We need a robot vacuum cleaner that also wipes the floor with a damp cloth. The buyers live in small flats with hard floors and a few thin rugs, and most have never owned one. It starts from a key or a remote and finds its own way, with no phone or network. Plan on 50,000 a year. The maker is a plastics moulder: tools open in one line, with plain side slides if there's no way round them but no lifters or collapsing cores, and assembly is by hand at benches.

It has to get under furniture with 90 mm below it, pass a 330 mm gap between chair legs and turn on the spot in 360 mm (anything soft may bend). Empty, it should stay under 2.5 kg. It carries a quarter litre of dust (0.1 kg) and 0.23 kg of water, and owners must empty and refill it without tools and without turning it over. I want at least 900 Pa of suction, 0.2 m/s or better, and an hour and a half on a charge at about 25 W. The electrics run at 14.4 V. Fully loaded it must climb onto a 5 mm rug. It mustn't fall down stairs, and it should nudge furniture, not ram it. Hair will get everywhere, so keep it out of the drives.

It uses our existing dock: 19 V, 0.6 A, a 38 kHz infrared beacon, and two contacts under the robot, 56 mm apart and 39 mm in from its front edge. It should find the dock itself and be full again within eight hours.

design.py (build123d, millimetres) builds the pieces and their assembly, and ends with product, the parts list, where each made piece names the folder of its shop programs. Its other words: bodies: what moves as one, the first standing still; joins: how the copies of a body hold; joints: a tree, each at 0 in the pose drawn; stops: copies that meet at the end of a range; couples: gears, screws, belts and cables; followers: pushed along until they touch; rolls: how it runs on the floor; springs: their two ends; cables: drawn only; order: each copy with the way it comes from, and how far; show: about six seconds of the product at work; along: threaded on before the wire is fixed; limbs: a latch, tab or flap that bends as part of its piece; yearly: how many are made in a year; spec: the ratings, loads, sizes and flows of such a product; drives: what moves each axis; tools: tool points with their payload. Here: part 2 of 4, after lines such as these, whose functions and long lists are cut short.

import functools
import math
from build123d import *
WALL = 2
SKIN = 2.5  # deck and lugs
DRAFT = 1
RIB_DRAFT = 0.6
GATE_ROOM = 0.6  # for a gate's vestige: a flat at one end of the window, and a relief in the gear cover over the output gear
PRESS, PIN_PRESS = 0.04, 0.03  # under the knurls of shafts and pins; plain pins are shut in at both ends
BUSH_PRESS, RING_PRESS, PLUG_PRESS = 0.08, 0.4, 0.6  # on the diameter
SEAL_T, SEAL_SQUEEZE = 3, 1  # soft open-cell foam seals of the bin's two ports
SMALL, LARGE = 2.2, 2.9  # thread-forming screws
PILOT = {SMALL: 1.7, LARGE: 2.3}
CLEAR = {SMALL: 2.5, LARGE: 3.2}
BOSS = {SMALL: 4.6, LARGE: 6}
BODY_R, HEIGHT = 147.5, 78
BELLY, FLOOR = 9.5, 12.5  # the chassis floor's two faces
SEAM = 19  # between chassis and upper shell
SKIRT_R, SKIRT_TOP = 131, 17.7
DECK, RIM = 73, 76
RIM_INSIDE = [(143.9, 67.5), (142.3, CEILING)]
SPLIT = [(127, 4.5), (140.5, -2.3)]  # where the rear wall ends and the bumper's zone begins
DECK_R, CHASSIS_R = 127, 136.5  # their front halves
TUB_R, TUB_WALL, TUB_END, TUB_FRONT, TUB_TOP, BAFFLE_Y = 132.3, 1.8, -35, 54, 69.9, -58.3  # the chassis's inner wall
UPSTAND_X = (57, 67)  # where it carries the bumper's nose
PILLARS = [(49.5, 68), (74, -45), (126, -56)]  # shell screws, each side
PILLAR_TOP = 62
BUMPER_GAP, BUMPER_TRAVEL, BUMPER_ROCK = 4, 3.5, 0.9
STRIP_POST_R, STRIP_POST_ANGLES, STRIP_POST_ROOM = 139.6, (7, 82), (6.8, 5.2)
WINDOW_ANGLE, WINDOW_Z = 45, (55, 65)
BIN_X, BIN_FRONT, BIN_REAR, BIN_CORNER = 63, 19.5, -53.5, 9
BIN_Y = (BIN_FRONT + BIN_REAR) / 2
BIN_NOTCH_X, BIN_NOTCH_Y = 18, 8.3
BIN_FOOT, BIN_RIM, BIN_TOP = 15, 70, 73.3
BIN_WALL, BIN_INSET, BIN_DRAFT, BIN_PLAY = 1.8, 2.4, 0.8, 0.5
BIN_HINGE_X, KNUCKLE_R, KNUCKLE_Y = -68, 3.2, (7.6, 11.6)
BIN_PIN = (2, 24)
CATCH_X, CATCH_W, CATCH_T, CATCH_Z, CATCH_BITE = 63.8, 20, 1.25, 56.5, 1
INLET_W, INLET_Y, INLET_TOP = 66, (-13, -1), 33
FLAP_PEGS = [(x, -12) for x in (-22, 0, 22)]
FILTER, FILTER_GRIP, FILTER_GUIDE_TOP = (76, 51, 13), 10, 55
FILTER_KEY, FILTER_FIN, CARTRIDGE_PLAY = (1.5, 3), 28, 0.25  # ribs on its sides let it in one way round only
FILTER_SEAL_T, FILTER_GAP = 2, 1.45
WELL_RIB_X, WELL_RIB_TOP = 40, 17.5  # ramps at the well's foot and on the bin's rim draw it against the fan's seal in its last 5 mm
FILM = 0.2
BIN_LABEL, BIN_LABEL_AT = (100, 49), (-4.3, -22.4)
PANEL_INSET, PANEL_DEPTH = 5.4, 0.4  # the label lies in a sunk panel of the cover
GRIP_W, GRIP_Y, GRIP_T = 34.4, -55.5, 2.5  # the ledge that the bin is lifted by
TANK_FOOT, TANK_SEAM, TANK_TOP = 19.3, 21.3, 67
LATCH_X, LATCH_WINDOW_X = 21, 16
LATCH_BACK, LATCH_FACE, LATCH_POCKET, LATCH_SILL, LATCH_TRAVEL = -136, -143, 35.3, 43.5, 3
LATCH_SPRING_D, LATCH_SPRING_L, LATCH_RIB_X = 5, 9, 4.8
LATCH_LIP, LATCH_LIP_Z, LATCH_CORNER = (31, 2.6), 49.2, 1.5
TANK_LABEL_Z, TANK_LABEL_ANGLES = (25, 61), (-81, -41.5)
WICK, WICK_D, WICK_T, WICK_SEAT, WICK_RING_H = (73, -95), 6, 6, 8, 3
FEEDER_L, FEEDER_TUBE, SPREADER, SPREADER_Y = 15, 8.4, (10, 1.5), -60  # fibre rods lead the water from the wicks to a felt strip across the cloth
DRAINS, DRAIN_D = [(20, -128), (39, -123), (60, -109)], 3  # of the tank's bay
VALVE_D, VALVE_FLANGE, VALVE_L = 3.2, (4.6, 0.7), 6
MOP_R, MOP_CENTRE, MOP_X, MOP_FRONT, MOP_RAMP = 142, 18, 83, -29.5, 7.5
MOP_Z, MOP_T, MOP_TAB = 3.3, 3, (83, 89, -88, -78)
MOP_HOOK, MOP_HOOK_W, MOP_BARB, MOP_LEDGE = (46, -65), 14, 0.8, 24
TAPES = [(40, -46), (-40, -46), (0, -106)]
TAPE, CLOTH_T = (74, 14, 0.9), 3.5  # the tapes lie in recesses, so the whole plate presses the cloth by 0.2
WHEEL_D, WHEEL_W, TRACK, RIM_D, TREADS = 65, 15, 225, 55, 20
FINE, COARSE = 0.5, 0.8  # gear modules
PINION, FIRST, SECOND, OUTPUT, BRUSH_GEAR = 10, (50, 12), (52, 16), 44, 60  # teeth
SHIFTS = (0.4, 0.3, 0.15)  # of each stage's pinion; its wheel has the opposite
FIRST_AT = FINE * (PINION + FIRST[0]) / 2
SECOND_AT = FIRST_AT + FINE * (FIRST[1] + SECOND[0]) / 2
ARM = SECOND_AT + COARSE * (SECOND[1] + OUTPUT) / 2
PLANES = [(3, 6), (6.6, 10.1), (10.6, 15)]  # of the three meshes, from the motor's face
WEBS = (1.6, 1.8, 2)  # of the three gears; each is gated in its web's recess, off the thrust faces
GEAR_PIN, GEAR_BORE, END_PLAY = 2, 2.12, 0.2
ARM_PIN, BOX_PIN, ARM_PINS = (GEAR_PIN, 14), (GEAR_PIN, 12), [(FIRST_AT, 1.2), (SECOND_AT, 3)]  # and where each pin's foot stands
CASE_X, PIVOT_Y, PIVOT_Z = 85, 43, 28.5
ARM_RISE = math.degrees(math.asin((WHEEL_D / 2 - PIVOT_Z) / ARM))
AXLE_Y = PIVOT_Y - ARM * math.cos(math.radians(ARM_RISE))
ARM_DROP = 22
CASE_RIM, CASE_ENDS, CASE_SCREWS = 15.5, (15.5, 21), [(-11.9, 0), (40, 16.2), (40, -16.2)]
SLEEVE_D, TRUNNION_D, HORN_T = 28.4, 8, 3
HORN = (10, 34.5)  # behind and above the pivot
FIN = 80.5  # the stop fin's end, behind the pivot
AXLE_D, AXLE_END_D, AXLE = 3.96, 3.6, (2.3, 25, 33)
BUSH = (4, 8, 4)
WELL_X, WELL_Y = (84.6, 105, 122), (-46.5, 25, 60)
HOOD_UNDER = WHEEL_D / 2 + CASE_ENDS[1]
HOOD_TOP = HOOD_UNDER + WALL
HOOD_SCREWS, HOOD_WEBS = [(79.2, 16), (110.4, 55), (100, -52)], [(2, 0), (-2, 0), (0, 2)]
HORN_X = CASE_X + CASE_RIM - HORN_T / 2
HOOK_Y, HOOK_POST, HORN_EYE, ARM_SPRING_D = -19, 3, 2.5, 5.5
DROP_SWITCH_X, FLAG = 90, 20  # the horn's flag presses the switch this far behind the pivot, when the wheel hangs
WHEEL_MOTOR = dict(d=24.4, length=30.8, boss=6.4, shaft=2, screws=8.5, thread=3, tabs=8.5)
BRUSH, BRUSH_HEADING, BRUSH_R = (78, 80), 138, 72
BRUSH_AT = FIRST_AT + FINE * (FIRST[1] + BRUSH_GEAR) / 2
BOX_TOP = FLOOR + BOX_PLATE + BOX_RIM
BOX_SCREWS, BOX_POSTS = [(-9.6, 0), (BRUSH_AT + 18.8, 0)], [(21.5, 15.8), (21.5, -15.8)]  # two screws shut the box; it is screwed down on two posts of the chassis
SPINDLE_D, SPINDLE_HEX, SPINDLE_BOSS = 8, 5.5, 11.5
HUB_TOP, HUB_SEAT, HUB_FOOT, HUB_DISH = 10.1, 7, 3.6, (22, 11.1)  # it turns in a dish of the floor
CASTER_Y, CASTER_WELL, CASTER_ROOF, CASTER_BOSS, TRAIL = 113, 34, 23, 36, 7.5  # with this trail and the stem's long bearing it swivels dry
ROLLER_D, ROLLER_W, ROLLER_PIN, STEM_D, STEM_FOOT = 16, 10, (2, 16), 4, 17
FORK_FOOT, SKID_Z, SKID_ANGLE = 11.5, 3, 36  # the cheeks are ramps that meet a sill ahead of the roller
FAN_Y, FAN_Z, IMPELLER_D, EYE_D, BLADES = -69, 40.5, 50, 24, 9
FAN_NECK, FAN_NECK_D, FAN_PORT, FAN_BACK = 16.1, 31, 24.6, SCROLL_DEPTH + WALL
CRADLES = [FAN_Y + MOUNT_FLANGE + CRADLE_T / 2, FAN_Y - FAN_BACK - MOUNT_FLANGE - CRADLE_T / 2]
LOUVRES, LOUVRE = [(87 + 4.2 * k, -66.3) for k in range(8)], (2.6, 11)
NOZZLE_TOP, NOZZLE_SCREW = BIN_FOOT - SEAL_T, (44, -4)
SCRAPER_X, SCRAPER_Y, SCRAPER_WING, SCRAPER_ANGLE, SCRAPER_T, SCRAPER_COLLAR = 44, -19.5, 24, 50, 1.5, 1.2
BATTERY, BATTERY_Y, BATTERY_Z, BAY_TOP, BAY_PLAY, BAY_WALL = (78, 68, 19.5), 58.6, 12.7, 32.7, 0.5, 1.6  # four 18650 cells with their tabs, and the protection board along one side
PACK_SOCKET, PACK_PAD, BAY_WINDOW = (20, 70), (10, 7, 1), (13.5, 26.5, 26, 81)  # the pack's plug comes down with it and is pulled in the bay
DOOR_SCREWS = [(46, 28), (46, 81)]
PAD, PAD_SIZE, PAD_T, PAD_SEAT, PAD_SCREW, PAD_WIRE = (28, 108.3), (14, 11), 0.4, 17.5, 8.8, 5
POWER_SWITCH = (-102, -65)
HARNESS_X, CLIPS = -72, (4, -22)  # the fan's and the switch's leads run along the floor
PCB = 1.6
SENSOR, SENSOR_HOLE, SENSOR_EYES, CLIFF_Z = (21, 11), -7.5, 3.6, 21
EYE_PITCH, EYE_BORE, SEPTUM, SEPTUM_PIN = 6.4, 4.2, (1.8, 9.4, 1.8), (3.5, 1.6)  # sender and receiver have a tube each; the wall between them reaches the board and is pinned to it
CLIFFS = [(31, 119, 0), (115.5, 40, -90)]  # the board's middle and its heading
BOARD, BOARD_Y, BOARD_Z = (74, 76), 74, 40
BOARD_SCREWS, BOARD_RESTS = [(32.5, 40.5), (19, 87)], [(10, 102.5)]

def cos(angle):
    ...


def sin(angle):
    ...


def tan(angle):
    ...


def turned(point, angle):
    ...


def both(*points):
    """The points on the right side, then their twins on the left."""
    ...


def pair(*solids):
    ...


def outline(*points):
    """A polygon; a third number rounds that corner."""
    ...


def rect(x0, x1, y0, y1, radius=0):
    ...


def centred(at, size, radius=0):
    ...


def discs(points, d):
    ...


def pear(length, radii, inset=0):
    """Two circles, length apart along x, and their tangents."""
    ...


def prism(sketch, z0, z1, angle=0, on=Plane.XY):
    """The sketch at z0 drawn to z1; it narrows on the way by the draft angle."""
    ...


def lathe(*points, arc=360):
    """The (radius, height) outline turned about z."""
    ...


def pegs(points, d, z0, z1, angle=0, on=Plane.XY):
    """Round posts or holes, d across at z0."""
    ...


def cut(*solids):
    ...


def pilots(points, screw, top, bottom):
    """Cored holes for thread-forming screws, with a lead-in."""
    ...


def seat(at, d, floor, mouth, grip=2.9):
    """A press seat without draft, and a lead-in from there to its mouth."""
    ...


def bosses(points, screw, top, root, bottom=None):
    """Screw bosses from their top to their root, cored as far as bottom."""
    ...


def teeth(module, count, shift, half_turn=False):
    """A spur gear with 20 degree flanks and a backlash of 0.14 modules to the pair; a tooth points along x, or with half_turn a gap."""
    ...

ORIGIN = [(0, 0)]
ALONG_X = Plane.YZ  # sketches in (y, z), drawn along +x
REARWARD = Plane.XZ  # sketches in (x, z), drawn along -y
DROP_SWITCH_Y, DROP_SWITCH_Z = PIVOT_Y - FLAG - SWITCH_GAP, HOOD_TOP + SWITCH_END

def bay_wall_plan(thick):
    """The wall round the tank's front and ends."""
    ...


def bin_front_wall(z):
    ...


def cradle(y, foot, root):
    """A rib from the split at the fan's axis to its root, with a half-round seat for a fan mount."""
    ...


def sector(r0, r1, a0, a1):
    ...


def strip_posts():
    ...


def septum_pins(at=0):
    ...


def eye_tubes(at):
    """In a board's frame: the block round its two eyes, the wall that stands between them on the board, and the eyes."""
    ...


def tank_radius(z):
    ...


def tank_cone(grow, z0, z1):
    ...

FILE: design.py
def make_air_valve():
    """A duckbill, shut, that hangs from its flange at z = 0."""
    r, (flange, thick) = VALVE_D / 2, VALVE_FLANGE
    with BuildPart() as valve:
        add(lathe((0, thick), (flange / 2, thick), (flange / 2, 0), (r, 0), (r, thick - VALVE_L), (0, thick - VALVE_L)))
        cut(*pair(prism(outline((r, -2), (0.3, thick - VALVE_L), (r, thick - VALVE_L)), -r, r, on=REARWARD)), lathe((0, thick), (r - 0.6, thick), (r - 0.6, -2), (0, -3.8)))
    return valve.part


LATCH_TOP = TANK_TOP - 0.4
LATCH_LUG = LATCH_TOP - 3  # underside of the frame's lugs, which stop the latch


def make_latch_frame():
    """In the plane of the tank's back; z runs rearward."""
    x, inner = LATCH_X - 0.05, LATCH_WINDOW_X + 0.3
    with BuildPart() as frame:
        add(prism(outline((-x, LATCH_POCKET), (x, LATCH_POCKET), (x, LATCH_TOP), (inner, LATCH_TOP), (inner, LATCH_SILL, LATCH_CORNER), (-inner, LATCH_SILL, LATCH_CORNER), (-inner, LATCH_TOP), (-x, LATCH_TOP)), -LATCH_FACE, BODY_R + 1, RIB_DRAFT))
        add(Plane.XZ.location.inverse() * tank_cone(0, TANK_SEAM, TANK_TOP), mode=Mode.INTERSECT)
        add(pair(prism(rect(inner, x, LATCH_LUG, LATCH_TOP), -LATCH_FACE, -LATCH_BACK - 0.1, RIB_DRAFT)))
    return frame.part


@functools.cache
def latch_hollow():
    return prism(rect(-LATCH_WINDOW_X + 1.5, LATCH_WINDOW_X - 1.5, LATCH_LIP_Z + LATCH_LIP[1] / 2 + 0.2, LATCH_LUG - 1, 1), -LATCH_BACK + 2, BODY_R, -DRAFT)


LATCH_MID = -(LATCH_BACK + LATCH_FACE) / 2  # the spring's axis and the mould's parting


def make_latch():
    """In the plane of the tank's back; z runs rearward."""
    x, wing, foot, seat = LATCH_WINDOW_X, LATCH_X - 0.5, LATCH_SILL + LATCH_TRAVEL, LATCH_POCKET + LATCH_SPRING_L
    body = outline((-wing, seat), (wing, seat), (wing, LATCH_LUG), (x, LATCH_LUG), (x, LATCH_TOP), (-x, LATCH_TOP), (-x, LATCH_LUG), (-wing, LATCH_LUG))
    catch = RIM_INSIDE[0][0] - 0.4
    with BuildPart() as latch:
        add([prism(body, LATCH_MID, -LATCH_BACK + 0.3, RIB_DRAFT), prism(body, LATCH_MID, -LATCH_FACE - 0.3, RIB_DRAFT)])
        face = outline((0.1 - x, foot, LATCH_CORNER), (x - 0.1, foot, LATCH_CORNER), (x - 0.1, LATCH_TOP - 0.1), (0.1 - x, LATCH_TOP - 0.1))
        for sketch, proud in ((face, -0.2), (centred((0, LATCH_LIP_Z), LATCH_LIP, 1.2), 0.7)):
            add(prism(sketch, -LATCH_FACE - 0.4, BODY_R, RIB_DRAFT) & (Plane.XZ.location.inverse() * tank_cone(proud, TANK_SEAM, TANK_TOP)))
        cut(latch_hollow(), *pair(prism(rect(x + 1, wing - 1.5, seat + 2, LATCH_LUG - 2), -LATCH_BACK + 2, BODY_R, -DRAFT)))
        cut(*[prism(rect(1.5 - x, x - 1.5, z, LATCH_LIP_Z + 0.1), -LATCH_BACK, end, DRAFT) for z, end in ((seat + 1.5, LATCH_MID + 1.5), (foot + 1.2, 1.2 - LATCH_FACE))])
        hook = outline((LATCH_TOP - 1, LATCH_MID - 2), (LATCH_TOP, LATCH_MID - 2), (TANK_TOP + 2.5, catch - 0.8), (TANK_TOP + 2.5, catch), (LATCH_TOP - 1, catch))
        add([prism(hook, x0, x0 + 2.5, on=ALONG_X) for x0 in (-6, 3.5)])  # two barbs with a ramp toward the shell
        add(pegs([(0, LATCH_MID)], LATCH_SPRING_D - 1.4, -seat - 0.5, -seat + 2, 5, on=Plane.XZ))
    return latch.part


LABEL_Z = sum(TANK_LABEL_Z) / 2
LABEL_R = tank_radius(LABEL_Z) + 0.03
LABEL_SWEEP = TANK_LABEL_ANGLES[1] - TANK_LABEL_ANGLES[0]


def make_tank_label():
    """A blank sticker, curved round z and centred on +x."""
    high, chord = TANK_LABEL_Z[1] - TANK_LABEL_Z[0], LABEL_R * sin(LABEL_SWEEP / 2)
    with BuildPart() as label:
        add(prism(sector(LABEL_R, LABEL_R + FILM, -LABEL_SWEEP / 2, LABEL_SWEEP / 2), -high / 2, high / 2))
        fillet(label.edges().filter_by(GeomType.LINE).filter_by(lambda e: e.length < 1 and abs(e.center().Y) > chord - 1), 3)
    return label.part


# ================================================================ dust bin
def bin_plan(inset):
    x, front, rear, corner = BIN_X - inset, BIN_FRONT - inset, BIN_REAR + inset, BIN_CORNER - inset
    nx, ny = BIN_NOTCH_X + inset, BIN_NOTCH_Y - inset
    right = [(x, rear, corner), (x, front, corner), (nx, front, 1.5), (nx, ny, min(1.5 + inset / 2, 4))]
    return outline(*right, *[(-p[0], *p[1:]) for p in reversed(right)])


def bin_rear_wall(z, inset=BIN_INSET):
    return BIN_REAR + inset + (BIN_RIM - z) * tan(BIN_DRAFT)


def inlet_plan(grow):
    return rect(-INLET_W / 2 - grow, INLET_W / 2 + grow, INLET_Y[0] - grow, INLET_Y[1] + grow, 2 + grow)


def filter_guide_y():
    """The guides' faces at their top."""
    return bin_rear_wall(BIN_FOOT, BIN_INSET + BIN_WALL) + FILTER_GAP + FILTER[2] + 1.2


@functools.cache
def bin_room():
    with BuildPart() as room:
        add(prism(bin_plan(BIN_INSET + BIN_WALL), BIN_RIM, BIN_FOOT + BIN_WALL, BIN_DRAFT))
        cut(prism(inlet_plan(1.6), BIN_FOOT, INLET_TOP, DRAFT))
        # the filter's guides with a recess for its key ribs, and the ramps that seat its foot
        x, y = FILTER[0] / 2 + 0.6, filter_guide_y()
        key_x, key_y = x + FILTER_KEY[0], y - FILTER[2] + FILTER_KEY[1] + 0.2
        guide = outline((key_x, BIN_REAR), (key_x + 1.5, BIN_REAR), (key_x + 1.5, key_y + 1.5), (x + 1.5, key_y + 1.5), (x + 1.5, y + 1.5), (x - 4, y + 1.5), (x - 4, y), (x, y), (x, key_y), (key_x, key_y))
        seated = y - 1.2
        ramp = outline((seated + 0.03, BIN_FOOT), (seated + 0.07, BIN_FOOT + 6), (y + 0.3, BIN_FOOT + 10), (y + 0.3, BIN_FOOT))
        cut(*pair(prism(guide, FILTER_GUIDE_TOP, BIN_FOOT, -RIB_DRAFT), prism(ramp, x - 3.7, x + 0.5, on=ALONG_X)))
    return room.part


def bin_outlet(reach):
    return pegs([(0, FAN_Z)], FAN_PORT, -bin_rear_wall(FAN_Z, BIN_INSET + BIN_WALL) - 0.5, reach, on=REARWARD)[0]


def bin_pin_hole(d, y0, y1):
    return pegs([(BIN_HINGE_X, BIN_RIM)], d, -y0, -y1, on=REARWARD)[0]


def make_bin():
    wall = BIN_X - BIN_INSET - 1
    with BuildPart() as box:
        add(prism(bin_plan(BIN_INSET), BIN_RIM, BIN_FOOT, BIN_DRAFT))
        half = KNUCKLE_Y[0] - 0.3
        add(prism(rect(BIN_HINGE_X, -wall, BIN_Y - half, BIN_Y + half), BIN_RIM, BIN_RIM - 2.5))  # hinge lug
        add(pegs([(BIN_HINGE_X, BIN_RIM)], 5.2, -BIN_Y - half, -BIN_Y + half, on=REARWARD))
        add([prism(rect(wall, CATCH_X + CATCH_BITE, BIN_Y + y - 0.8, BIN_Y + y + 0.8), CATCH_Z, BIN_RIM, -RIB_DRAFT) for y in (-2.3, 2.3)])  # catch ribs
        add(prism(rect(-GRIP_W / 2, GRIP_W / 2, GRIP_Y, BIN_REAR + BIN_INSET + 1.6, 1), BIN_RIM, BIN_RIM - GRIP_T, 3))
        add(prism(inlet_plan(2.4) - inlet_plan(1.2), BIN_FOOT, BIN_FOOT - SEAL_SQUEEZE))  # pushed home, this bead sinks a third into the seal
        well = BIN_FRONT + BIN_PLAY - (DECK + 0.5 - BIN_RIM + 2) * tan(BIN_DRAFT)
        wedge = outline((bin_front_wall(BIN_RIM) - 1, BIN_RIM), (well, BIN_RIM), (well - 0.03, BIN_RIM - 2), (bin_front_wall(BIN_RIM) - 1, BIN_RIM - 10))
        add(pair(prism(wedge, WELL_RIB_X - 3, WELL_RIB_X + 3, on=ALONG_X) & prism(centred((WELL_RIB_X, BIN_FRONT), (1.6, 12)), BIN_RIM, BIN_RIM - 10, RIB_DRAFT)))
        rear = bin_rear_wall(BIN_FOOT)
        cut(prism(outline((rear - 1, BIN_FOOT), (rear + 1.3, BIN_FOOT), (rear - 0.1, BIN_FOOT + 2.4), (rear - 1, BIN_FOOT + 2.4)), -BIN_X, BIN_X, on=ALONG_X))  # leads past the fan's seal
        cut(bin_room(), prism(inlet_plan(0), BIN_FOOT, INLET_TOP - 1.6, DRAFT))
        cut(prism(rect(-INLET_W / 2 + 1, INLET_W / 2 - 1, INLET_Y[0] + 3.5, INLET_Y[1] - 0.4, 1.5), INLET_TOP - 2, INLET_TOP + 1))
        add(pegs(FLAP_PEGS, 3.2, INLET_TOP - 0.5, INLET_TOP + 2.5))
        cut(bin_outlet(-BIN_REAR), bin_pin_hole(BIN_PIN[0] + 0.2, BIN_Y + half + 1, BIN_Y - half - 1))
    return box.part


def catch_window():
    return prism(rect(BIN_X - 0.1, CATCH_X + 4, BIN_Y - 4.5, BIN_Y + 4.5), CATCH_Z - 0.1, BIN_TOP + 1, -RIB_DRAFT)


def make_bin_cover():
    under = BIN_TOP - BIN_WALL
    with BuildPart() as cover:
        add(prism(bin_plan(0), BIN_RIM, BIN_TOP, DRAFT))
        cut(prism(bin_plan(1.2), BIN_RIM, under), prism(bin_plan(PANEL_INSET), BIN_TOP, BIN_TOP - PANEL_DEPTH, 30))
        add(prism(bin_plan(5.3) - bin_plan(6.5), BIN_RIM - 1.5, under))  # the gasket's inner lip
        for y in (BIN_Y - KNUCKLE_Y[1], BIN_Y + KNUCKLE_Y[0]):
            y1 = y + KNUCKLE_Y[1] - KNUCKLE_Y[0]
            add([*pegs([(BIN_HINGE_X, BIN_RIM)], 2 * KNUCKLE_R, -y, -y1, on=REARWARD), prism(rect(BIN_HINGE_X, -BIN_X + 0.6, y, y1), BIN_RIM + 0.8, BIN_TOP - 0.3)])
        # the catch: a springy loop with a lead-in under its bar
        half = CATCH_W / 2
        loop = outline((BIN_X - 0.6, BIN_TOP - 0.3), (CATCH_X + CATCH_T - 0.05, BIN_TOP - 0.3), (CATCH_X + CATCH_T + 0.12, CATCH_Z - 1.5), (CATCH_X + CATCH_T + 1.7, CATCH_Z - 4.5), (CATCH_X + 1.6, CATCH_Z - 4.5),
                       (CATCH_X, CATCH_Z - 1.5), (CATCH_X - 0.16, under), (BIN_X - 0.6, under))
        add(prism(loop, -BIN_Y - half, -BIN_Y + half, on=REARWARD) & prism(centred((BIN_X, BIN_Y), (10, CATCH_W - 0.1)), BIN_TOP, CATCH_Z - 5, RIB_DRAFT))
        cut(catch_window(), bin_pin_hole(BIN_PIN[0] - PIN_PRESS, BIN_Y + KNUCKLE_Y[1] + 1, BIN_Y - KNUCKLE_Y[1] - 1))
    return cover.part


GASKET_T = 2.2


def make_bin_gasket():
    with BuildPart() as gasket:
        extrude(bin_plan(1.3) - bin_plan(5.2), GASKET_T, dir=(0, 0, 1))
    return gasket.part


FLAP_T, FLAP_PLAN = 0.5, (-INLET_W / 2 - 1, INLET_W / 2 + 1, INLET_Y[0] - 3.7, INLET_Y[1] + 1.2, 2)


def make_flap():  # located by the bin's three pegs and bonded along that edge
    with BuildPart() as flap:
        add(prism(rect(*FLAP_PLAN) - discs(FLAP_PEGS, 3), INLET_TOP, INLET_TOP + FLAP_T))
    return flap.part


def filter_plan(inset):
    return centred((0, -FILTER_GRIP / 2), (FILTER[0] - 2 * inset, FILTER[1] - FILTER_GRIP - 2 * inset), 3 - inset)


def filter_pockets():
    """What is open toward the outlet: the cartridge's seat, and the finger's room behind the pinch fin."""
    top = FILTER[1] / 2
    return [prism(filter_plan(1.5), 0, FILTER[2] - 1.5, RIB_DRAFT), prism(rect(-FILTER_FIN / 2, FILTER_FIN / 2, top - FILTER_GRIP + 0.2, top + 3, 1.4), 0, FILTER[2] - 1.5, RIB_DRAFT)]


FILTER_Z = BIN_FOOT + BIN_WALL + FILTER[1] / 2


def make_filter_frame():
    """The washable primary filter. Open toward the bin's outlet at z = 0, with a grid at its front; two wedges close the seal in its last 4 mm."""
    x, top, guide_top = FILTER[0] / 2, FILTER[1] / 2, FILTER_GUIDE_TOP - FILTER_Z
    on_guide = filter_guide_y() - bin_rear_wall(FILTER_GUIDE_TOP, BIN_INSET + BIN_WALL) - FILTER_GAP - 0.05
    with BuildPart() as frame:
        add(prism(centred((0, 0), FILTER[:2], 3), 0, FILTER[2], RIB_DRAFT))
        wedge = outline((guide_top - 8, FILTER[2] - 0.2), (guide_top - 2, on_guide), (guide_top + 1, on_guide), (guide_top + 2, FILTER[2] - 0.2))
        key = rect(x - 1, x + FILTER_KEY[0], 3 - top, top - 3) + rect(x - 1, x + FILTER_KEY[0] + 2, guide_top + 1, top - 3)
        add(pair(prism(wedge, x - 3, x - 1, on=ALONG_X), prism(key, 0, FILTER_KEY[1], RIB_DRAFT)))
        add(prism(rect(-FILTER_FIN / 2, FILTER_FIN / 2, top - 1.8, top - 0.3), FILTER[2], FILTER[2] + 1.2, DRAFT))  # the fin's bead
        cut(*filter_pockets(), *pair(prism(rect(FILTER_FIN / 2 + 1.5, x - 1.6, top - FILTER_GRIP + 0.2, top - 1.6, 1.4), FILTER[2], 1.5, RIB_DRAFT)))
        with BuildSketch(Plane((0, -FILTER_GRIP / 2, FILTER[2]))):
            with GridLocations(15.5, 16.5, 4, 2):
                RectangleRounded(13.5, 14.5, 1)
        extrude(amount=-WALL, mode=Mode.SUBTRACT)
    return frame.part


CARTRIDGE_INSET, CARTRIDGE_RIM = 1.5 + CARTRIDGE_PLAY, 3


def cartridge_rim():
    return filter_plan(CARTRIDGE_INSET) - centred((0, -FILTER_GRIP / 2), [side - 2 * (CARTRIDGE_INSET + CARTRIDGE_RIM) for side in (FILTER[0], FILTER[1] - FILTER_GRIP)], 0.5)


def make_filter_seal():  # it is stuck on the cartridge and changed with it
    with BuildPart() as seal:
        extrude(cartridge_rim(), FILTER_SEAL_T, dir=(0, 0, 1))
    return seal.part


MESH, MESH_T, PLEAT_DEPTH, PLEATS = (66, 37), 0.5, 8, 17


def make_mesh():
    with BuildPart() as mesh:
        extrude(centred((0, -FILTER_GRIP / 2), MESH, 2), MESH_T)
    return mesh.part


def make_fine_filter():  # it slips into the frame, and comes out by its tab
    depth, y = FILTER[2] - 1.5, -FILTER_GRIP / 2
    w, h = FILTER[0] - 2 * CARTRIDGE_INSET - 1.6, FILTER[1] - FILTER_GRIP - 2 * CARTRIDGE_INSET - 1.6
    folds = [(w * (k / (2 * PLEATS) - 0.5), depth - PLEAT_DEPTH + (PLEAT_DEPTH - 1.4) * (k % 2)) for k in range(2 * PLEATS + 1)]
    with BuildPart() as cartridge:
        add([prism(filter_plan(CARTRIDGE_INSET) - centred((0, y), (w - 0.4, h - 0.4)), 0, depth), prism(cartridge_rim(), 0, 1), prism(rect(w / 2 - 10, w / 2, y - 6, y + 6, 2), 0, 1)])
        add(prism(outline(*[(x, z + 0.1) for x, z in folds], *[(x, z + 1.3) for x, z in reversed(folds)]), -y - h / 2, -y + h / 2, on=REARWARD))
    return cartridge.part


def make_bin_label():
    with BuildPart() as label:
        extrude(centred((0, 0), BIN_LABEL, 3), FILM)
    return label.part


# ================================================================ chassis and underside
def wheel_well_plan(grow=0):
    (x0, x1, x2), (y0, y1, y2), r = WELL_X, WELL_Y, 2 + grow
    return outline((x0 - grow, y0 - grow, r), (x2 + grow, y0 - grow, r), (x2 + grow, y1 + grow, r), (x1 + grow, y1 + grow), (x1 + grow, y2 + grow, r), (x0 - grow, y2 + grow, r))


def saddles():
    """The two bearings of a wheel arm, half in the chassis and half in the hood."""
    at = [(PIVOT_Y, PIVOT_Z)]
    return pegs(at, SLEEVE_D + 0.3, WELL_X[0] - 4, WELL_X[0] + 1, on=ALONG_X) + pegs(at, TRUNNION_D + 0.3, WELL_X[1] - 1, WELL_X[1] + 4, on=ALONG_X)


def box_place(side):
    """A brush gearbox: its origin is the motor's face, z points down and x to the brush."""
    way = (-side * cos(BRUSH_HEADING), -sin(BRUSH_HEADING), 0)
    return Plane((side * BRUSH[0] - BRUSH_AT * way[0], BRUSH[1] - BRUSH_AT * way[1], BOX_TOP), x_dir=way, z_dir=(0, 0, -1)).location


def cliff_places():
    """The cliff boards lie face down."""
    return [Pos(s * x, y, CLIFF_Z + PCB) * Rot(0, 0, a if s > 0 else 180 - a) * Rot(180, 0, 0) for s in (1, -1) for x, y, a in CLIFFS]


def point(place, *xyz):
    return tuple((place * Pos(*xyz)).position)


def under_boxes(points):
    return [point(box_place(s), *p)[:2] for s in (1, -1) for p in points]


def scraper_band(near, far):
    """A band behind the suction slot, with two wings that point forward."""
    def edge(back):
        tip = turned((SCRAPER_WING, -back), SCRAPER_ANGLE)
        return both((SCRAPER_X + tip[0], SCRAPER_Y + tip[1]), (SCRAPER_X + back * tan(SCRAPER_ANGLE / 2), SCRAPER_Y - back))
    a, b = edge(near), edge(far)
    return outline(a[0], a[1], a[3], a[2], b[2], b[3], b[1], b[0])


def scraper_screws():
    x, y = turned((SCRAPER_WING - 9, -5), SCRAPER_ANGLE)
    return [(0, SCRAPER_Y - 5), *both((SCRAPER_X + x, SCRAPER_Y + y))]


def bay_plan(grow):
    return centred((0, BATTERY_Y), (BATTERY[0] + 2 * grow, BATTERY[1] + 2 * grow), 3.5 + grow)


def door_plan(grow):
    with BuildSketch() as plan:
        add(bay_plan(1.6 + grow))
        for x, y in both(*DOOR_SCREWS):
            with Locations((0.9 * x, y)):
                SlotCenterToCenter(0.2 * abs(x), 7 + 2 * grow)
    return plan.sketch


@functools.cache
def chassis_pockets():
    """What is open downward: the battery bay, the caster's well, the bores of the pillars, the brushes' dishes and the sleeves of the mop's feeders."""
    return [prism(door_plan(0.3), BELLY - 1, BELLY + WALL), prism(bay_plan(BAY_PLAY), BAY_TOP, BELLY, -DRAFT), *pegs([(0, CASTER_Y)], CASTER_WELL, CASTER_ROOF, BELLY - 1, -DRAFT),
            *pegs(both(*PILLARS), 6.2, PILLAR_TOP - SKIN, BELLY - 1, -RIB_DRAFT), *pegs(both(BRUSH), HUB_DISH[0], HUB_DISH[1], BELLY - 1, -30),
            *pegs(both(WICK), FEEDER_TUBE + 0.3, SEAM - 0.2, BELLY - 1, -2)]


def tub_wall():
    """The wall behind bumper and shell. Its top carries the bumper's flange; it is low under the window, goes round the bumper's posts and ends at the caster's well."""
    def ring(inset):
        with BuildSketch() as plan:
            Circle(TUB_R + TUB_WALL - inset)
            for (x, y), room in zip(strip_posts(), 2 * STRIP_POST_ROOM):
                with Locations((x, y - BUMPER_TRAVEL / 2)):
                    SlotCenterToCenter(BUMPER_TRAVEL, 2 * (room + inset), rotation=90, mode=Mode.SUBTRACT)
        return plan.sketch

    x = TUB_R * sin(WINDOW_ANGLE)
    with BuildPart() as wall:
        add(prism(ring(0), TUB_TOP, FLOOR - 0.5, -RIB_DRAFT))
        cut(prism(ring(TUB_WALL), TUB_TOP, FLOOR - 0.5, RIB_DRAFT))
        cut(*[prism(rect(x0, x1, 0, BODY_R), TUB_FRONT, DECK, -3) for x0, x1 in ((-x, -UPSTAND_X[1]), (-UPSTAND_X[0], UPSTAND_X[0]), (UPSTAND_X[1], x))])
        cut(prism(rect(-BODY_R, BODY_R, -BODY_R, TUB_END), DECK, BELLY, RIB_DRAFT), prism(rect(-10, 10, 0, BODY_R), DECK, BELLY, RIB_DRAFT))
    return wall.part


# Floor ribs of the right side: x, y and top.
FLOOR_RIBS = [(10, 11.3, -143, -125.5, 19), (30, 31.3, -141, -124.2, 19.2), (48, 49.3, -136, -113, 19), (90, 91.3, -112, -95, 19.2), (104, 105.3, -100, -74, 19),
              (56, 67.4, -95.6, -94.4, 19), (78.6, 110, -95.6, -94.4, 19), (44.5, 86, -118.6, -117.3, 19), (0, 54, -101.6, -100.3, 15.8), (0, 45.5, -113.6, -112.3, 15.8),
              (0, 60, -45.6, -44.3, 14.8), (0, 61, -33.6, -32.3, 14.8), (0, 60, 9.3, 10.6, 14.8), (41, 83, 57.3, 58.6, 20), (123, 132, -30.6, -29.3, 28), (123, 131, 14.3, 15.6, 28),
              (9.9, 11.2, 127.5, 132.5, CASTER_ROOF)]

def make_chassis():
    root = FLOOR - 0.5
    rests = [*both(NOZZLE_SCREW), *scraper_screws()]
    with BuildPart() as chassis:
        add(lathe((0, BELLY), (SKIRT_R, BELLY), (BODY_R - 0.1, SKIRT_TOP), (BODY_R - 0.1, SEAM), (BODY_R - 3, SEAM), (SKIRT_R + 0.5, FLOOR), (0, FLOOR)))
        cut(prism(rect(-BODY_R - 1, BODY_R + 1, SPLIT[1][1], BODY_R + 1) - discs(ORIGIN, 2 * CHASSIS_R), BELLY, SEAM + 1))
        with BuildPart(mode=Mode.PRIVATE) as ribs:
            # wheel wells, tank dam, ribs, walls, cable clips, feeder sleeves and the shell's pillars
            add(pair(prism(wheel_well_plan(WALL), PIVOT_Z, root, -RIB_DRAFT) - prism(wheel_well_plan(), PIVOT_Z, root, RIB_DRAFT)))
            add(prism(bay_wall_plan(1.6), SEAM - 0.2, root, -RIB_DRAFT))
            add(pair(*[prism(rect(*rib[:4]), rib[4], root, -RIB_DRAFT) for rib in FLOOR_RIBS]))
            add([tub_wall(), prism(rect(63, PILLARS[2][0] - 3, BAFFLE_Y - TUB_WALL / 2, BAFFLE_Y + TUB_WALL / 2), TUB_TOP - 7, root, -RIB_DRAFT)])  # the baffle leads the exhaust to the louvres
            add([prism(centred((HARNESS_X + x, y), (1.3, 5)), 21, root, -RIB_DRAFT) for x in (-1.6, 1.6) for y in CLIPS])
            add(pair(*[prism(centred((x + dx, y + dy), (5, 5)), PIVOT_Z, root, -RIB_DRAFT) for (x, y), (dx, dy) in zip(HOOD_SCREWS, HOOD_WEBS)]))  # webs of the hoods' bosses
            add(pair(prism(centred((MOP_HOOK[0] + 0.85, MOP_HOOK[1]), (1.6, MOP_HOOK_W + 2)), MOP_LEDGE, root, -RIB_DRAFT)))  # the mop's hooks snap over these
            add(pegs(both(WICK), FEEDER_TUBE + 4, SEAM - 0.2, root, -2))
            add(pegs(both(*PILLARS), 9.4, PILLAR_TOP + 1.5, root, -RIB_DRAFT))
            cut(*pair(*saddles()), *pegs(both(*PILLARS), BOSS[LARGE] + 0.3, PILLAR_TOP, PILLAR_TOP + 2, -5))
            add(lathe((0, root), (SKIRT_R + 2, root), (BODY_R - 1.5, SEAM - 0.7), (BODY_R - 1.5, DECK), (0, DECK)), mode=Mode.INTERSECT)
        add(ribs.part)
        add([cradle(y, FAN_Z - 0.2, root) for y in CRADLES])
        # battery bay and caster well, with the main board's posts on their roofs
        add([prism(door_plan(1.4), root, BELLY + 2 * WALL), prism(bay_plan(BAY_PLAY + BAY_WALL), BAY_TOP + WALL, root, -DRAFT)])
        add(pegs([(0, CASTER_Y)], CASTER_WELL + 2 * WALL, CASTER_ROOF + WALL, root, -DRAFT) + pegs([(0, CASTER_Y)], 8, CASTER_BOSS, CASTER_ROOF, -DRAFT))
        add(pegs(both(*BOARD_RESTS), 3, BOARD_Z, CASTER_ROOF + 1, -RIB_DRAFT))
        block, wall, eyes = eye_tubes(SENSOR_EYES)
        for at in cliff_places():  # light shrouds
            add([at * prism(block, PCB + SEPTUM[2], CLIFF_Z + PCB - root, -DRAFT), at * prism(wall, PCB, CLIFF_Z + PCB - root, -RIB_DRAFT)])
            add([at * pin for pin in pegs(septum_pins(SENSOR_EYES), SEPTUM_PIN[1] - 0.1, PCB, 0.2)])
        bosses(under_boxes(BOX_POSTS), SMALL, BOX_TOP - WALL, FLOOR)
        bosses(both(*BOARD_SCREWS), SMALL, BOARD_Z, BAY_TOP + 1.2)
        bosses(both(*HOOD_SCREWS), LARGE, PIVOT_Z, FLOOR)
        bosses(both((PAD[0], PAD[1] - PAD_SCREW)), SMALL, PAD_SEAT, root, BELLY + 1.2)
        add(pair(prism(rect(PAD[0] - 1.5, PAD[0] + 1.5, BATTERY_Y + BATTERY[1] / 2 + 1.5, PAD[1] - PAD_SCREW - 1.5), PAD_SEAT, root, -RIB_DRAFT)))
        bosses([point(at, SENSOR_HOLE, 0)[:2] for at in cliff_places()], SMALL, CLIFF_Z, FLOOR)
        add(pegs(rests, BOSS[SMALL] + 0.6, BIN_FOOT, root, -DRAFT) + pegs(both(*DOOR_SCREWS), BOSS[SMALL] + 0.4, BELLY + 10, FLOOR, -DRAFT))
        cut(*chassis_pockets())
        # openings in the floor
        (x0, x1, x2), (y0, y1, y2) = WELL_X, WELL_Y
        ledge = PIVOT_Y - ARM - CASE_ENDS[1] - 0.6  # the arm's fin lands behind this
        cut(*pair(prism(outline((x0 + 0.3, ledge), (x1 - 1.5, ledge), (x1 - 1.5, y0 + 0.4), (x2 - 0.4, y0 + 0.4, 2), (x2 - 0.4, y1 - 0.4, 2), (x1 - 0.3, y1 - 0.4), (x1 - 0.3, PIVOT_Y + 5), (x0 + 0.3, PIVOT_Y + 5)),
                        BELLY - 1, FLOOR + 2)))
        through = [inlet_plan(4.2), centred(POWER_SWITCH, (13.5, 8.5)), discs(both(BRUSH), SPINDLE_BOSS + 0.3), discs(both(*DRAINS), DRAIN_D),
                   *[centred(p, (PAD_SIZE[0] + 0.4, PAD_SIZE[1] + 0.4)) for p in both(PAD)], *[centred((x - math.copysign(1.9, x), y), (3.6, MOP_HOOK_W + 0.6)) for x, y in both(MOP_HOOK)]]
        cut(*[prism(sketch, BELLY - 1, FLOOR + 0.1) for sketch in through])
        cut(*[prism(centred(p, LOUVRE, 1.2), BELLY - 1, SEAM - 3, DRAFT) for p in LOUVRES])
        cut(*pair(prism(rect(MOP_TAB[0] + 1, MOP_TAB[1] + 9, MOP_TAB[2] - 1, MOP_TAB[3] + 1, 3), BELLY - 1, FLOOR + 1.5, DRAFT)))  # room for a finger behind the mop's tabs
        cut(prism(centred(POWER_SWITCH, (17, 12)), BELLY + WALL, FLOOR + 1), *pegs(under_boxes(BOX_SCREWS), 5.2, FLOOR + 0.1, FLOOR - WALL, DRAFT))
        cut(*[at * bore for at in cliff_places() for bore in pegs(eyes, EYE_BORE, PCB + 1, CLIFF_Z + PCB - BELLY + 1, RIB_DRAFT)])
        r = STEM_D / 2 + 0.15
        cut(Pos(0, CASTER_Y) * lathe((0, CASTER_ROOF), (r + 0.5, CASTER_ROOF), (r, CASTER_ROOF + 1), (r, CASTER_BOSS - 0.3), (r + 0.2, CASTER_BOSS), (0, CASTER_BOSS)), prism(rect(*BAY_WINDOW, 3), BAY_TOP - 1, BAY_TOP + 3))
        cut(*pegs(rests, PILOT[SMALL], BELLY, BIN_FOOT, -RIB_DRAFT), *pilots(both(*DOOR_SCREWS), SMALL, BELLY + WALL, BELLY + 8.7), *pegs(both(*PILLARS), CLEAR[LARGE], PILLAR_TOP - 3, PILLAR_TOP + 1))
    return chassis.part


def make_battery_door():
    with BuildPart() as door:
        extrude(door_plan(0) - discs(both(*DOOR_SCREWS), CLEAR[SMALL]), WALL)
        add([prism(centred((0, BATTERY_Y + y), (BATTERY[0] - 6, 1.2)), WALL, BATTERY_Z - BELLY) for y in (-20, 0, 20)])  # ribs under the pack
    return door.part


NOZZLE_FOOT = BELLY - WALL


def nozzle_mouth():
    return prism(inlet_plan(0), NOZZLE_TOP, NOZZLE_FOOT, -24)


def make_nozzle():
    with BuildPart() as nozzle:
        with BuildSketch(Plane.XY.offset(NOZZLE_FOOT)):
            add(inlet_plan(6))
            with Locations((0, NOZZLE_SCREW[1])):
                SlotCenterToCenter(2 * NOZZLE_SCREW[0], 7.5)
            add(discs(both(NOZZLE_SCREW), CLEAR[SMALL]), mode=Mode.SUBTRACT)
        extrude(amount=WALL)
        add(prism(inlet_plan(4), BELLY, NOZZLE_TOP, DRAFT))
        cut(nozzle_mouth())
    return nozzle.part


def make_nozzle_seal():
    with BuildPart() as seal:
        extrude(inlet_plan(3.9) - inlet_plan(0), SEAL_T)
    return seal.part


def make_scraper():
    with BuildPart() as scraper:
        add(prism(scraper_band(0, 8.5) - discs(scraper_screws(), BOSS[SMALL] + 0.2), BELLY - SCRAPER_T, BELLY))
        add(prism(scraper_band(0, 1.3), BELLY - SCRAPER_T, 0.6, DRAFT))
    return scraper.part


def make_scraper_strip():
    with BuildPart() as strip:
        extrude(scraper_band(1.5, 8.5), WALL, dir=(0, 0, 1))
        add(pegs(scraper_screws(), BOSS[SMALL], WALL, WALL + SCRAPER_COLLAR, DRAFT))  # the screws clamp through these, and the rubber gives a fifth
        cut(*pegs(scraper_screws(), CLEAR[SMALL], 0, WALL + SCRAPER_COLLAR))
    return strip.part


PAD_H, PAD_LIP, PAD_FLANGE = PAD_SEAT - BELLY + 0.5, 3.5, 6  # the face stands 0.5 proud of the floor


def make_charging_pad():
    """A channel with one long leg and a flange; the contact face is at z = 0."""
    y, t = PAD_SIZE[1] / 2, PAD_T
    section = outline((y, PAD_LIP), (y, 0, 2 * t), (-y, 0, 2 * t), (-y, PAD_H, t), (-y - PAD_FLANGE, PAD_H), (-y - PAD_FLANGE, PAD_H + t), (t - y, PAD_H + t, 2 * t), (t - y, t, t), (y - t, t, t), (y - t, PAD_LIP))
    with BuildPart() as pad:
        add(prism(section, -PAD_SIZE[0] / 2, PAD_SIZE[0] / 2, on=ALONG_X))
        cut(*pegs([(0, -PAD_SCREW)], CLEAR[SMALL], PAD_H - 1, PAD_H + 1), *pegs([(PAD_WIRE, -PAD_SCREW)], 1.5, PAD_H - 1, PAD_H + 1))  # screw and solder holes
    return pad.part


def mop_plan(grow, front=MOP_FRONT):
    with BuildSketch() as plan:
        add(discs([(0, MOP_CENTRE)], 2 * (MOP_R + grow)))
        add(rect(-MOP_X - grow, MOP_X + grow, -BODY_R, front + grow), mode=Mode.INTERSECT)
        fillet(plan.vertices(), 6 + grow)
    return plan.sketch


def mop_ramp(back):
    """What lies ahead of the plate's sloping front."""
    slope = (BELLY - 0.8 - MOP_Z) / MOP_RAMP
    y = MOP_FRONT - MOP_RAMP - back
    return prism(outline((y - 1, MOP_Z - slope), (y + 15, MOP_Z - slope), (y + 15, MOP_Z + 15 * slope)), -BODY_R, BODY_R, on=ALONG_X)


def mop_tray():
    return prism(mop_plan(-1.6), BELLY, MOP_Z + MOP_T, DRAFT) - mop_ramp(3.4)


def spreader_plan(grow):
    x, y = WICK[0], WICK[1] - SPREADER_Y
    with BuildSketch() as plan:
        for s in (1, -1):
            with Locations((s * x / 2, SPREADER_Y + y / 2)):
                SlotCenterToCenter(math.hypot(x, y), SPREADER[0] + 2 * grow, rotation=math.degrees(math.atan2(y, s * x)))
    return plan.sketch


def mop_windows(top):
    """Under each barb; the mould's steel rises through them."""
    x, y = MOP_HOOK
    return pair(prism(rect(x - 0.1, x + 3, y - MOP_HOOK_W / 2 - 0.3, y + MOP_HOOK_W / 2 + 0.3), top, MOP_Z - 1, -RIB_DRAFT))


def make_mop_plate():
    """Two hooks hold it up, and the tubes of the feeders take its drag."""
    x, y = MOP_HOOK
    top = MOP_Z + MOP_T
    barb, tip = MOP_LEDGE + MOP_BARB, MOP_LEDGE + 4  # its underside slopes at 45 degrees: 30 N straight down free the plate, or 10 N at one tab
    hook = outline((x - 2.7, top - 1), (x, top - 1), (x, MOP_LEDGE), (x + MOP_BARB, barb), (x + MOP_BARB - 0.02, barb + 0.4), (x - 0.6, tip), (x - 1.9, tip))
    with BuildPart() as plate:
        add([prism(mop_plan(0), BELLY, MOP_Z, DRAFT), *pair(prism(rect(MOP_TAB[0] - 4, *MOP_TAB[1:], 3), BELLY, BELLY - WALL, DRAFT))])
        cut(mop_ramp(0), mop_tray())
        add(pair(prism(rect(24, 25.3, MOP_CENTRE - MOP_R + 3, MOP_FRONT - 4), top, BELLY, DRAFT)))
        add(pair(prism(hook, -y - MOP_HOOK_W, -y + MOP_HOOK_W, on=REARWARD) & prism(centred(MOP_HOOK, (8, MOP_HOOK_W)), top - 1, tip, RIB_DRAFT)))
        add(pegs(both(WICK), FEEDER_TUBE, top, TANK_FOOT - 0.7, RIB_DRAFT))
        cut(*mop_windows(MOP_LEDGE), *pegs(both(WICK), WICK_D - 0.2, MOP_Z, TANK_FOOT, -RIB_DRAFT))
        cut(prism(spreader_plan(0.3), MOP_Z, MOP_Z + SPREADER[1]), *[prism(centred(p, (TAPE[0] + 0.6, TAPE[1] + 0.6), 3.3), MOP_Z, MOP_Z + 2 * TAPE[2]) for p in TAPES])
    return plate.part


def make_spreader():
    with BuildPart() as spreader:
        extrude(spreader_plan(0), SPREADER[1], dir=(0, 0, 1))
    return spreader.part


def make_feeder():  # it stands 0.3 into its wick and 0.2 into the spreader
    return rod(WICK_D, 0, FEEDER_L)


def make_cloth():
    with BuildPart() as cloth:
        extrude(mop_plan(0, MOP_FRONT - MOP_RAMP), CLOTH_T)
    return cloth.part


def make_hook_tape():
    with BuildPart() as tape:
        extrude(centred((0, 0), TAPE[:2], 3), TAPE[2])
    return tape.part


def make_loop_tape():
    return make_hook_tape()


# ================================================================ caster
FORK_TOP = CASTER_ROOF - 1.4


def fork_pin_hole(x0, x1):
    return pegs([(-TRAIL, ROLLER_D / 2)], ROLLER_PIN[0] - PRESS, x0, x1, on=ALONG_X)[0]


def fork_notch():
    """The roller reaches through the back of the skirt."""
    return prism(rect(-ROLLER_W / 2 - 0.6, ROLLER_W / 2 + 0.6, -CASTER_WELL, -CASTER_WELL / 2 + 5), FORK_FOOT - 1, FORK_FOOT + 5, 3)


def make_caster_fork():
    r, under, toe = CASTER_WELL / 2 - 0.8, FORK_TOP - WALL, 2
    nose = toe + (FORK_FOOT - SKID_Z) / tan(SKID_ANGLE)
    cheek = outline((-TRAIL - 3.5, under + 1), (-TRAIL - 3.2, SKID_Z, 3), (toe, SKID_Z, 3), (nose, FORK_FOOT), (r, FORK_FOOT), (r, under + 1))
    within = lathe((0, 0), (r - 0.9, 0), (r - 0.6, FORK_FOOT), (r - 0.9, FORK_TOP), (0, FORK_TOP))
    with BuildPart() as fork:
        add(lathe((0, CASTER_ROOF - 0.1), (4, CASTER_ROOF - 0.1), (4.2, FORK_TOP), (r - 0.3, FORK_TOP, 1), (r, FORK_FOOT), (r - 1.5, FORK_FOOT), (r - 1.8, under), (4, under), (3.9, STEM_FOOT), (0, STEM_FOOT)))
        add(pair(prism(cheek, 4, 9, on=ALONG_X) & prism(centred((ROLLER_W / 2 + 1.5, 0), (2.4, 2 * CASTER_WELL)), under + 1, SKID_Z - 1, RIB_DRAFT) & within))
        cut(*pegs(ORIGIN, STEM_D - PRESS, STEM_FOOT, CASTER_ROOF), fork_pin_hole(-9, 9), fork_notch())
    return fork.part


def make_caster_roller():
    r, w, bore = ROLLER_D / 2, ROLLER_W / 2, ROLLER_PIN[0] / 2 + 0.1
    half = [(bore, w), (2.4, w), (2.6, 1), (r - 2.1, 1), (r - 1.9, w - 0.4), (r - 0.5, w - 0.4)]
    with BuildPart() as roller:
        add(lathe(*half, (r, 1.2), (r, -1.2), *[(x, -z) for x, z in reversed(half)]))
    return roller.part


# An O-ring in the groove keeps the caster in. It seals nothing and runs free; it gives way when the caster is pulled out by hand to be cleaned.
STEM_HEAD, STEM_GROOVE, STEM_TOP = (6.5, 1.4), (3.2, CASTER_BOSS - 0.6, CASTER_BOSS + 1.1), CASTER_BOSS + 2.7


def make_caster_stem():
    r, (head, high), (groove, z0, z1) = STEM_D / 2, STEM_HEAD, STEM_GROOVE
    with BuildPart() as stem:
        add(lathe((0, STEM_FOOT - high), (head / 2, STEM_FOOT - high, 0.3), (head / 2, STEM_FOOT), (r, STEM_FOOT), (r, z0), (groove / 2, z0), (groove / 2, z1), (r, z1), (r, STEM_TOP - 0.4), (r - 0.4, STEM_TOP), (0, STEM_TOP)))
    return stem.part


# ================================================================ wheel drives
# An arm's own frame: the origin is the motor's face, z points outward along the pivot and x to the axle.
def motor_holes(motor, z0, z1):
    return pegs(ORIGIN, motor["boss"] + 0.2, z0, z1) + pegs([(0, motor["screws"]), (0, -motor["screws"])], motor["thread"] + 0.3, z0, z1)


def case_room():
    """With the rebate that laps the cover."""
    return [prism(pear(ARM, CASE_ENDS, WALL), CASE_RIM, WALL, DRAFT), prism(pear(ARM, CASE_ENDS, 1), CASE_RIM - 1, CASE_RIM)]


def make_gear_case_left():
    def aligned(*points, drop=0):  # from behind and above the pivot
        return [(*turned(p[:2], drop - ARM_RISE), *p[2:]) for p in points]

    (u, v), plunger = HORN, DROP_SWITCH_Z - PIVOT_Z
    heel = (FIN * sin(ARM_DROP) + FLOOR - PIVOT_Z) / cos(ARM_DROP)  # lands flat on the chassis floor
    horn = outline(*aligned((u - 9, 13), (u + 9, 13), (u + 3.4, v + 3, 3), (u - 6.5, v + 5, 1))) - discs(aligned(HORN), HORN_EYE)
    fin = outline(*aligned((FIN - 10, heel - 10 * tan(ARM_DROP)), (FIN, heel), (FIN, heel + 8), (FIN - 16, heel + 4.5)))
    flag = outline(*aligned((FLAG - WALL, plunger - 2.2), (FLAG, plunger - 2.2), (FLAG, plunger + 2.4), (FLAG - WALL, plunger + 2.4), drop=ARM_DROP))
    with BuildPart() as case:
        add(prism(pear(ARM, CASE_ENDS), CASE_RIM, 0, DRAFT))
        add([prism(horn, CASE_RIM - HORN_T, CASE_RIM), prism(fin, CASE_RIM - HORN_T, CASE_RIM), prism(flag, CASE_RIM - HORN_T, DROP_SWITCH_X - 1.2 - CASE_X, RIB_DRAFT)])
        cut(*case_room())
        add(pegs(ORIGIN, SLEEVE_D, 0, -6, RIB_DRAFT)[0] - pegs(ORIGIN, WHEEL_MOTOR["d"] + 0.2, 0, -6, -RIB_DRAFT)[0])  # inner trunnion
        add(pegs([(FIRST_AT, 0)], 5, PLANES[0][0] - END_PLAY, 1) + pegs([(SECOND_AT, 0)], 4.8, PLANES[1][0] - END_PLAY, 1, -RIB_DRAFT) + pegs([(ARM, 0)], BUSH[1] + 4, WALL + BUSH[2] + 0.4, 1, -DRAFT))
        bosses(CASE_SCREWS, SMALL, CASE_RIM - 1, 1.5, 7)
        cut(*pegs(CASE_SCREWS[1:], 2, 0, 5.8, DRAFT))
        cut(*[pegs([(x, 0)], GEAR_PIN - PIN_PRESS, foot, CASE_RIM)[0] for x, foot in ARM_PINS])
        cut(seat((ARM, 0), BUSH[1] - BUSH_PRESS, WALL, WALL + BUSH[2] + 0.4), *motor_holes(WHEEL_MOTOR, 0, WALL))
    return case.part


def make_gear_case_right():
    with BuildPart() as case:
        add(make_gear_case_left())
        mirror(about=Plane.XZ, mode=Mode.REPLACE)
    return case.part


COVER_FACE = CASE_RIM + WALL
BUSH_LIP, COVER_NOSE = CASE_RIM + BUSH[2], 24  # the output gear shuts both bushes in


def cover_bush_seat():
    return seat((ARM, 0), BUSH[1] - BUSH_PRESS, BUSH_LIP, CASE_RIM)


def make_gear_cover():
    thrust = WELL_X[1] - CASE_X - 0.3
    with BuildPart() as cover:
        add([prism(pear(ARM, CASE_ENDS), CASE_RIM, COVER_FACE), prism(pear(ARM, CASE_ENDS, 1.1) - pear(ARM, CASE_ENDS, 2.1), CASE_RIM - 1, CASE_RIM)])
        add(pegs(CASE_SCREWS, BOSS[SMALL], CASE_RIM - 1, CASE_RIM) + pegs([(FIRST_AT, 0)], 4.8, PLANES[1][1] + 2 * END_PLAY, CASE_RIM, -RIB_DRAFT))
        add(pegs(ORIGIN, TRUNNION_D + 3, COVER_FACE, thrust) + pegs(ORIGIN, TRUNNION_D, thrust, thrust + 3, RIB_DRAFT) + pegs([(ARM, 0)], BUSH[1] + 4, COVER_FACE, COVER_NOSE, DRAFT))
        add(pegs([(SECOND_AT, 0)], 4.8, COVER_FACE, COVER_FACE + 0.8))
        cut(*pegs(ORIGIN, TRUNNION_D - 3.4, COVER_FACE, thrust + 3, -DRAFT), cover_bush_seat(), *pegs([(ARM, 0)], BUSH[1], COVER_NOSE, BUSH_LIP + 1.6, DRAFT))
        cut(*pegs([(ARM, 0)], BUSH[0] + 1, CASE_RIM, COVER_NOSE), *[pegs([(x, 0)], GEAR_PIN + 0.05, 10, foot + ARM_PIN[1] + 0.1)[0] for x, foot in ARM_PINS])
        cut(*pegs(CASE_SCREWS, CLEAR[SMALL], 10, COVER_FACE), *pegs([(ARM, 0)], BUSH[1] + 4, CASE_RIM, CASE_RIM + GATE_ROOM, DRAFT))
    return cover.part


def dish(r0, r1, z0, z1, web):
    """The two grooves that leave a gear's web between hub and rim."""
    depth = (z1 - z0 - web) / 2
    return [lathe((r0, z), (r1, z), (r1 - 0.2, z + way * depth), (r0 + 0.2, z + way * depth)) for z, way in ((z0, 1), (z1, -1))]


def make_first_gear():
    with BuildPart() as gear:
        add(prism(teeth(FINE, FIRST[0], -SHIFTS[0], True), *PLANES[0]))
        cut(*dish(3.8, 10, *PLANES[0], WEBS[0]))
        add(prism(teeth(FINE, FIRST[1], SHIFTS[1]), PLANES[0][1], PLANES[1][1] + END_PLAY))
        cut(*pegs(ORIGIN, GEAR_BORE, 0, CASE_RIM))
    return gear.part


def make_second_gear():
    with BuildPart() as gear:
        add(prism(teeth(FINE, SECOND[0], -SHIFTS[1], True), *PLANES[1]))
        add(prism(teeth(COARSE, SECOND[1], SHIFTS[2]), PLANES[1][1], PLANES[2][1] + END_PLAY))
        cut(lathe((2.6, PLANES[1][0]), (10.5, PLANES[1][0]), (10.3, PLANES[1][1] - WEBS[1]), (4.2, PLANES[1][1] - WEBS[1]), (4, PLANES[2][1] - WEBS[1]), (2.8, PLANES[2][1] - WEBS[1])))
        cut(*pegs(ORIGIN, GEAR_BORE, 0, CASE_RIM))
    return gear.part


def make_output_gear():
    with BuildPart() as gear:
        add(prism(teeth(COARSE, OUTPUT, -SHIFTS[2], True), *PLANES[2]))
        cut(*dish(4, 14.2, *PLANES[2], WEBS[2]))
        add(pegs(ORIGIN, 7.4, PLANES[2][1] + END_PLAY, WALL + BUSH[2] + 0.1, RIB_DRAFT))
        cut(*pegs(ORIGIN, AXLE_D - PRESS, 0, CASE_RIM))
    return gear.part


def make_axle():
    r, end, (z0, step, z1) = AXLE_D / 2, AXLE_END_D / 2, AXLE
    with BuildPart() as axle:
        add(lathe((0, z0), (r - 0.3, z0), (r, z0 + 0.3), (r, step - 0.4), (end, step), (end, z1 - 0.4), (end - 0.3, z1), (0, z1)))
    return axle.part


WHEEL_AT = TRACK / 2 - CASE_X  # the wheel's middle along the axle


def make_wheel():
    r, w, hub = RIM_D / 2, WHEEL_W / 2, AXLE[1] - WHEEL_AT
    with BuildPart() as wheel:
        add(lathe((0, hub), (3.5, hub), (3.6, -1), (7, -1), (6.9, 0.5 - w), (8.2, 0.5 - w), (8.4, -1), (r - 2, -1), (r - 1.8, -w), (r - 0.1, -w), (r, -1.5), (r + 1, -1.5), (r + 1, 1.5), (r, 1.5),
                  (r - 0.1, w), (r - 1.8, w), (r - 2, 1), (4, 1), (3.8, w), (0, w)))
        add([Rot(0, 0, 60 * k) * prism(rect(3, r - 1, -0.7, 0.7), 0.5, w - 1.5, DRAFT) for k in range(6)])  # spokes
        cut(seat((0, 0), AXLE_END_D - PRESS, AXLE[2] - WHEEL_AT + 0.3, hub, 7.9))
    return wheel.part


def make_tyre():
    r, w, step = RIM_D / 2, WHEEL_W / 2, 360 / TREADS
    with BuildSketch() as tread:
        Circle(WHEEL_D / 2)
        with PolarLocations(WHEEL_D / 2, TREADS):
            Rectangle(2.6, 3, mode=Mode.SUBTRACT)
    with BuildPart() as tyre:
        add([Rot(0, 0, step / 4) * prism(tread.sketch, 0, w, RIB_DRAFT), Rot(0, 0, -step / 4) * prism(tread.sketch, 0, -w, RIB_DRAFT)])
        cut(lathe((0, -w), (r - 0.1, -w), (r, -1.5), (r + 1, -1.5), (r + 1, 1.5), (r, 1.5), (r - 0.1, w), (0, w)))
    return tyre.part


def hood_body(inset):
    """The hood's outside, or with inset its room: a long roof over the gears and an arch over the wheel."""
    grow, top = WALL - inset, HOOD_TOP - inset
    (x0, x1, x2), (y0, y1, y2) = WELL_X, WELL_Y
    with BuildSketch() as arch:
        with BuildLine():
            bow = ThreePointArc((y0 - 0.8 - grow, PIVOT_Z), (AXLE_Y, WHEEL_D + 1.8 + grow), (y1 + 0.8 + grow, PIVOT_Z))
            Line(bow @ 1, bow @ 0)
        make_face()
    roof = outline((y0 - 5, PIVOT_Z), (y0 - 5, top), (38 - inset / 3, top), (52 - inset / 2, 46.3 - inset), (y2 + 5, 37.3 - 1.2 * inset), (y2 + 5, PIVOT_Z))
    with BuildPart() as body:
        add(prism(rect(x0 - grow, x1 + grow, y0 - grow, y2 + grow, 2 + grow), PIVOT_Z, top + 1, RIB_DRAFT) & prism(roof, x0 - 3, x1 + 3, on=ALONG_X))
        add(prism(rect(x1 - 1 - grow, x2 + grow, y0 - grow, y1 + grow, 2 + grow), PIVOT_Z, DECK, RIB_DRAFT) & prism(arch.sketch, x1 - 4, x2 + 3, on=ALONG_X))
    return body.part


@functools.cache
def hood_room():
    """With the two saddles and the window under the spring's hook."""
    window = prism(rect(HORN_X - 1.8, HORN_X + 1.8, HOOK_Y - 5, HOOK_Y - 2.9), PIVOT_Z + HORN[1] + 1, HOOD_UNDER - 1, -RIB_DRAFT)
    return [hood_body(WALL), *saddles(), window]
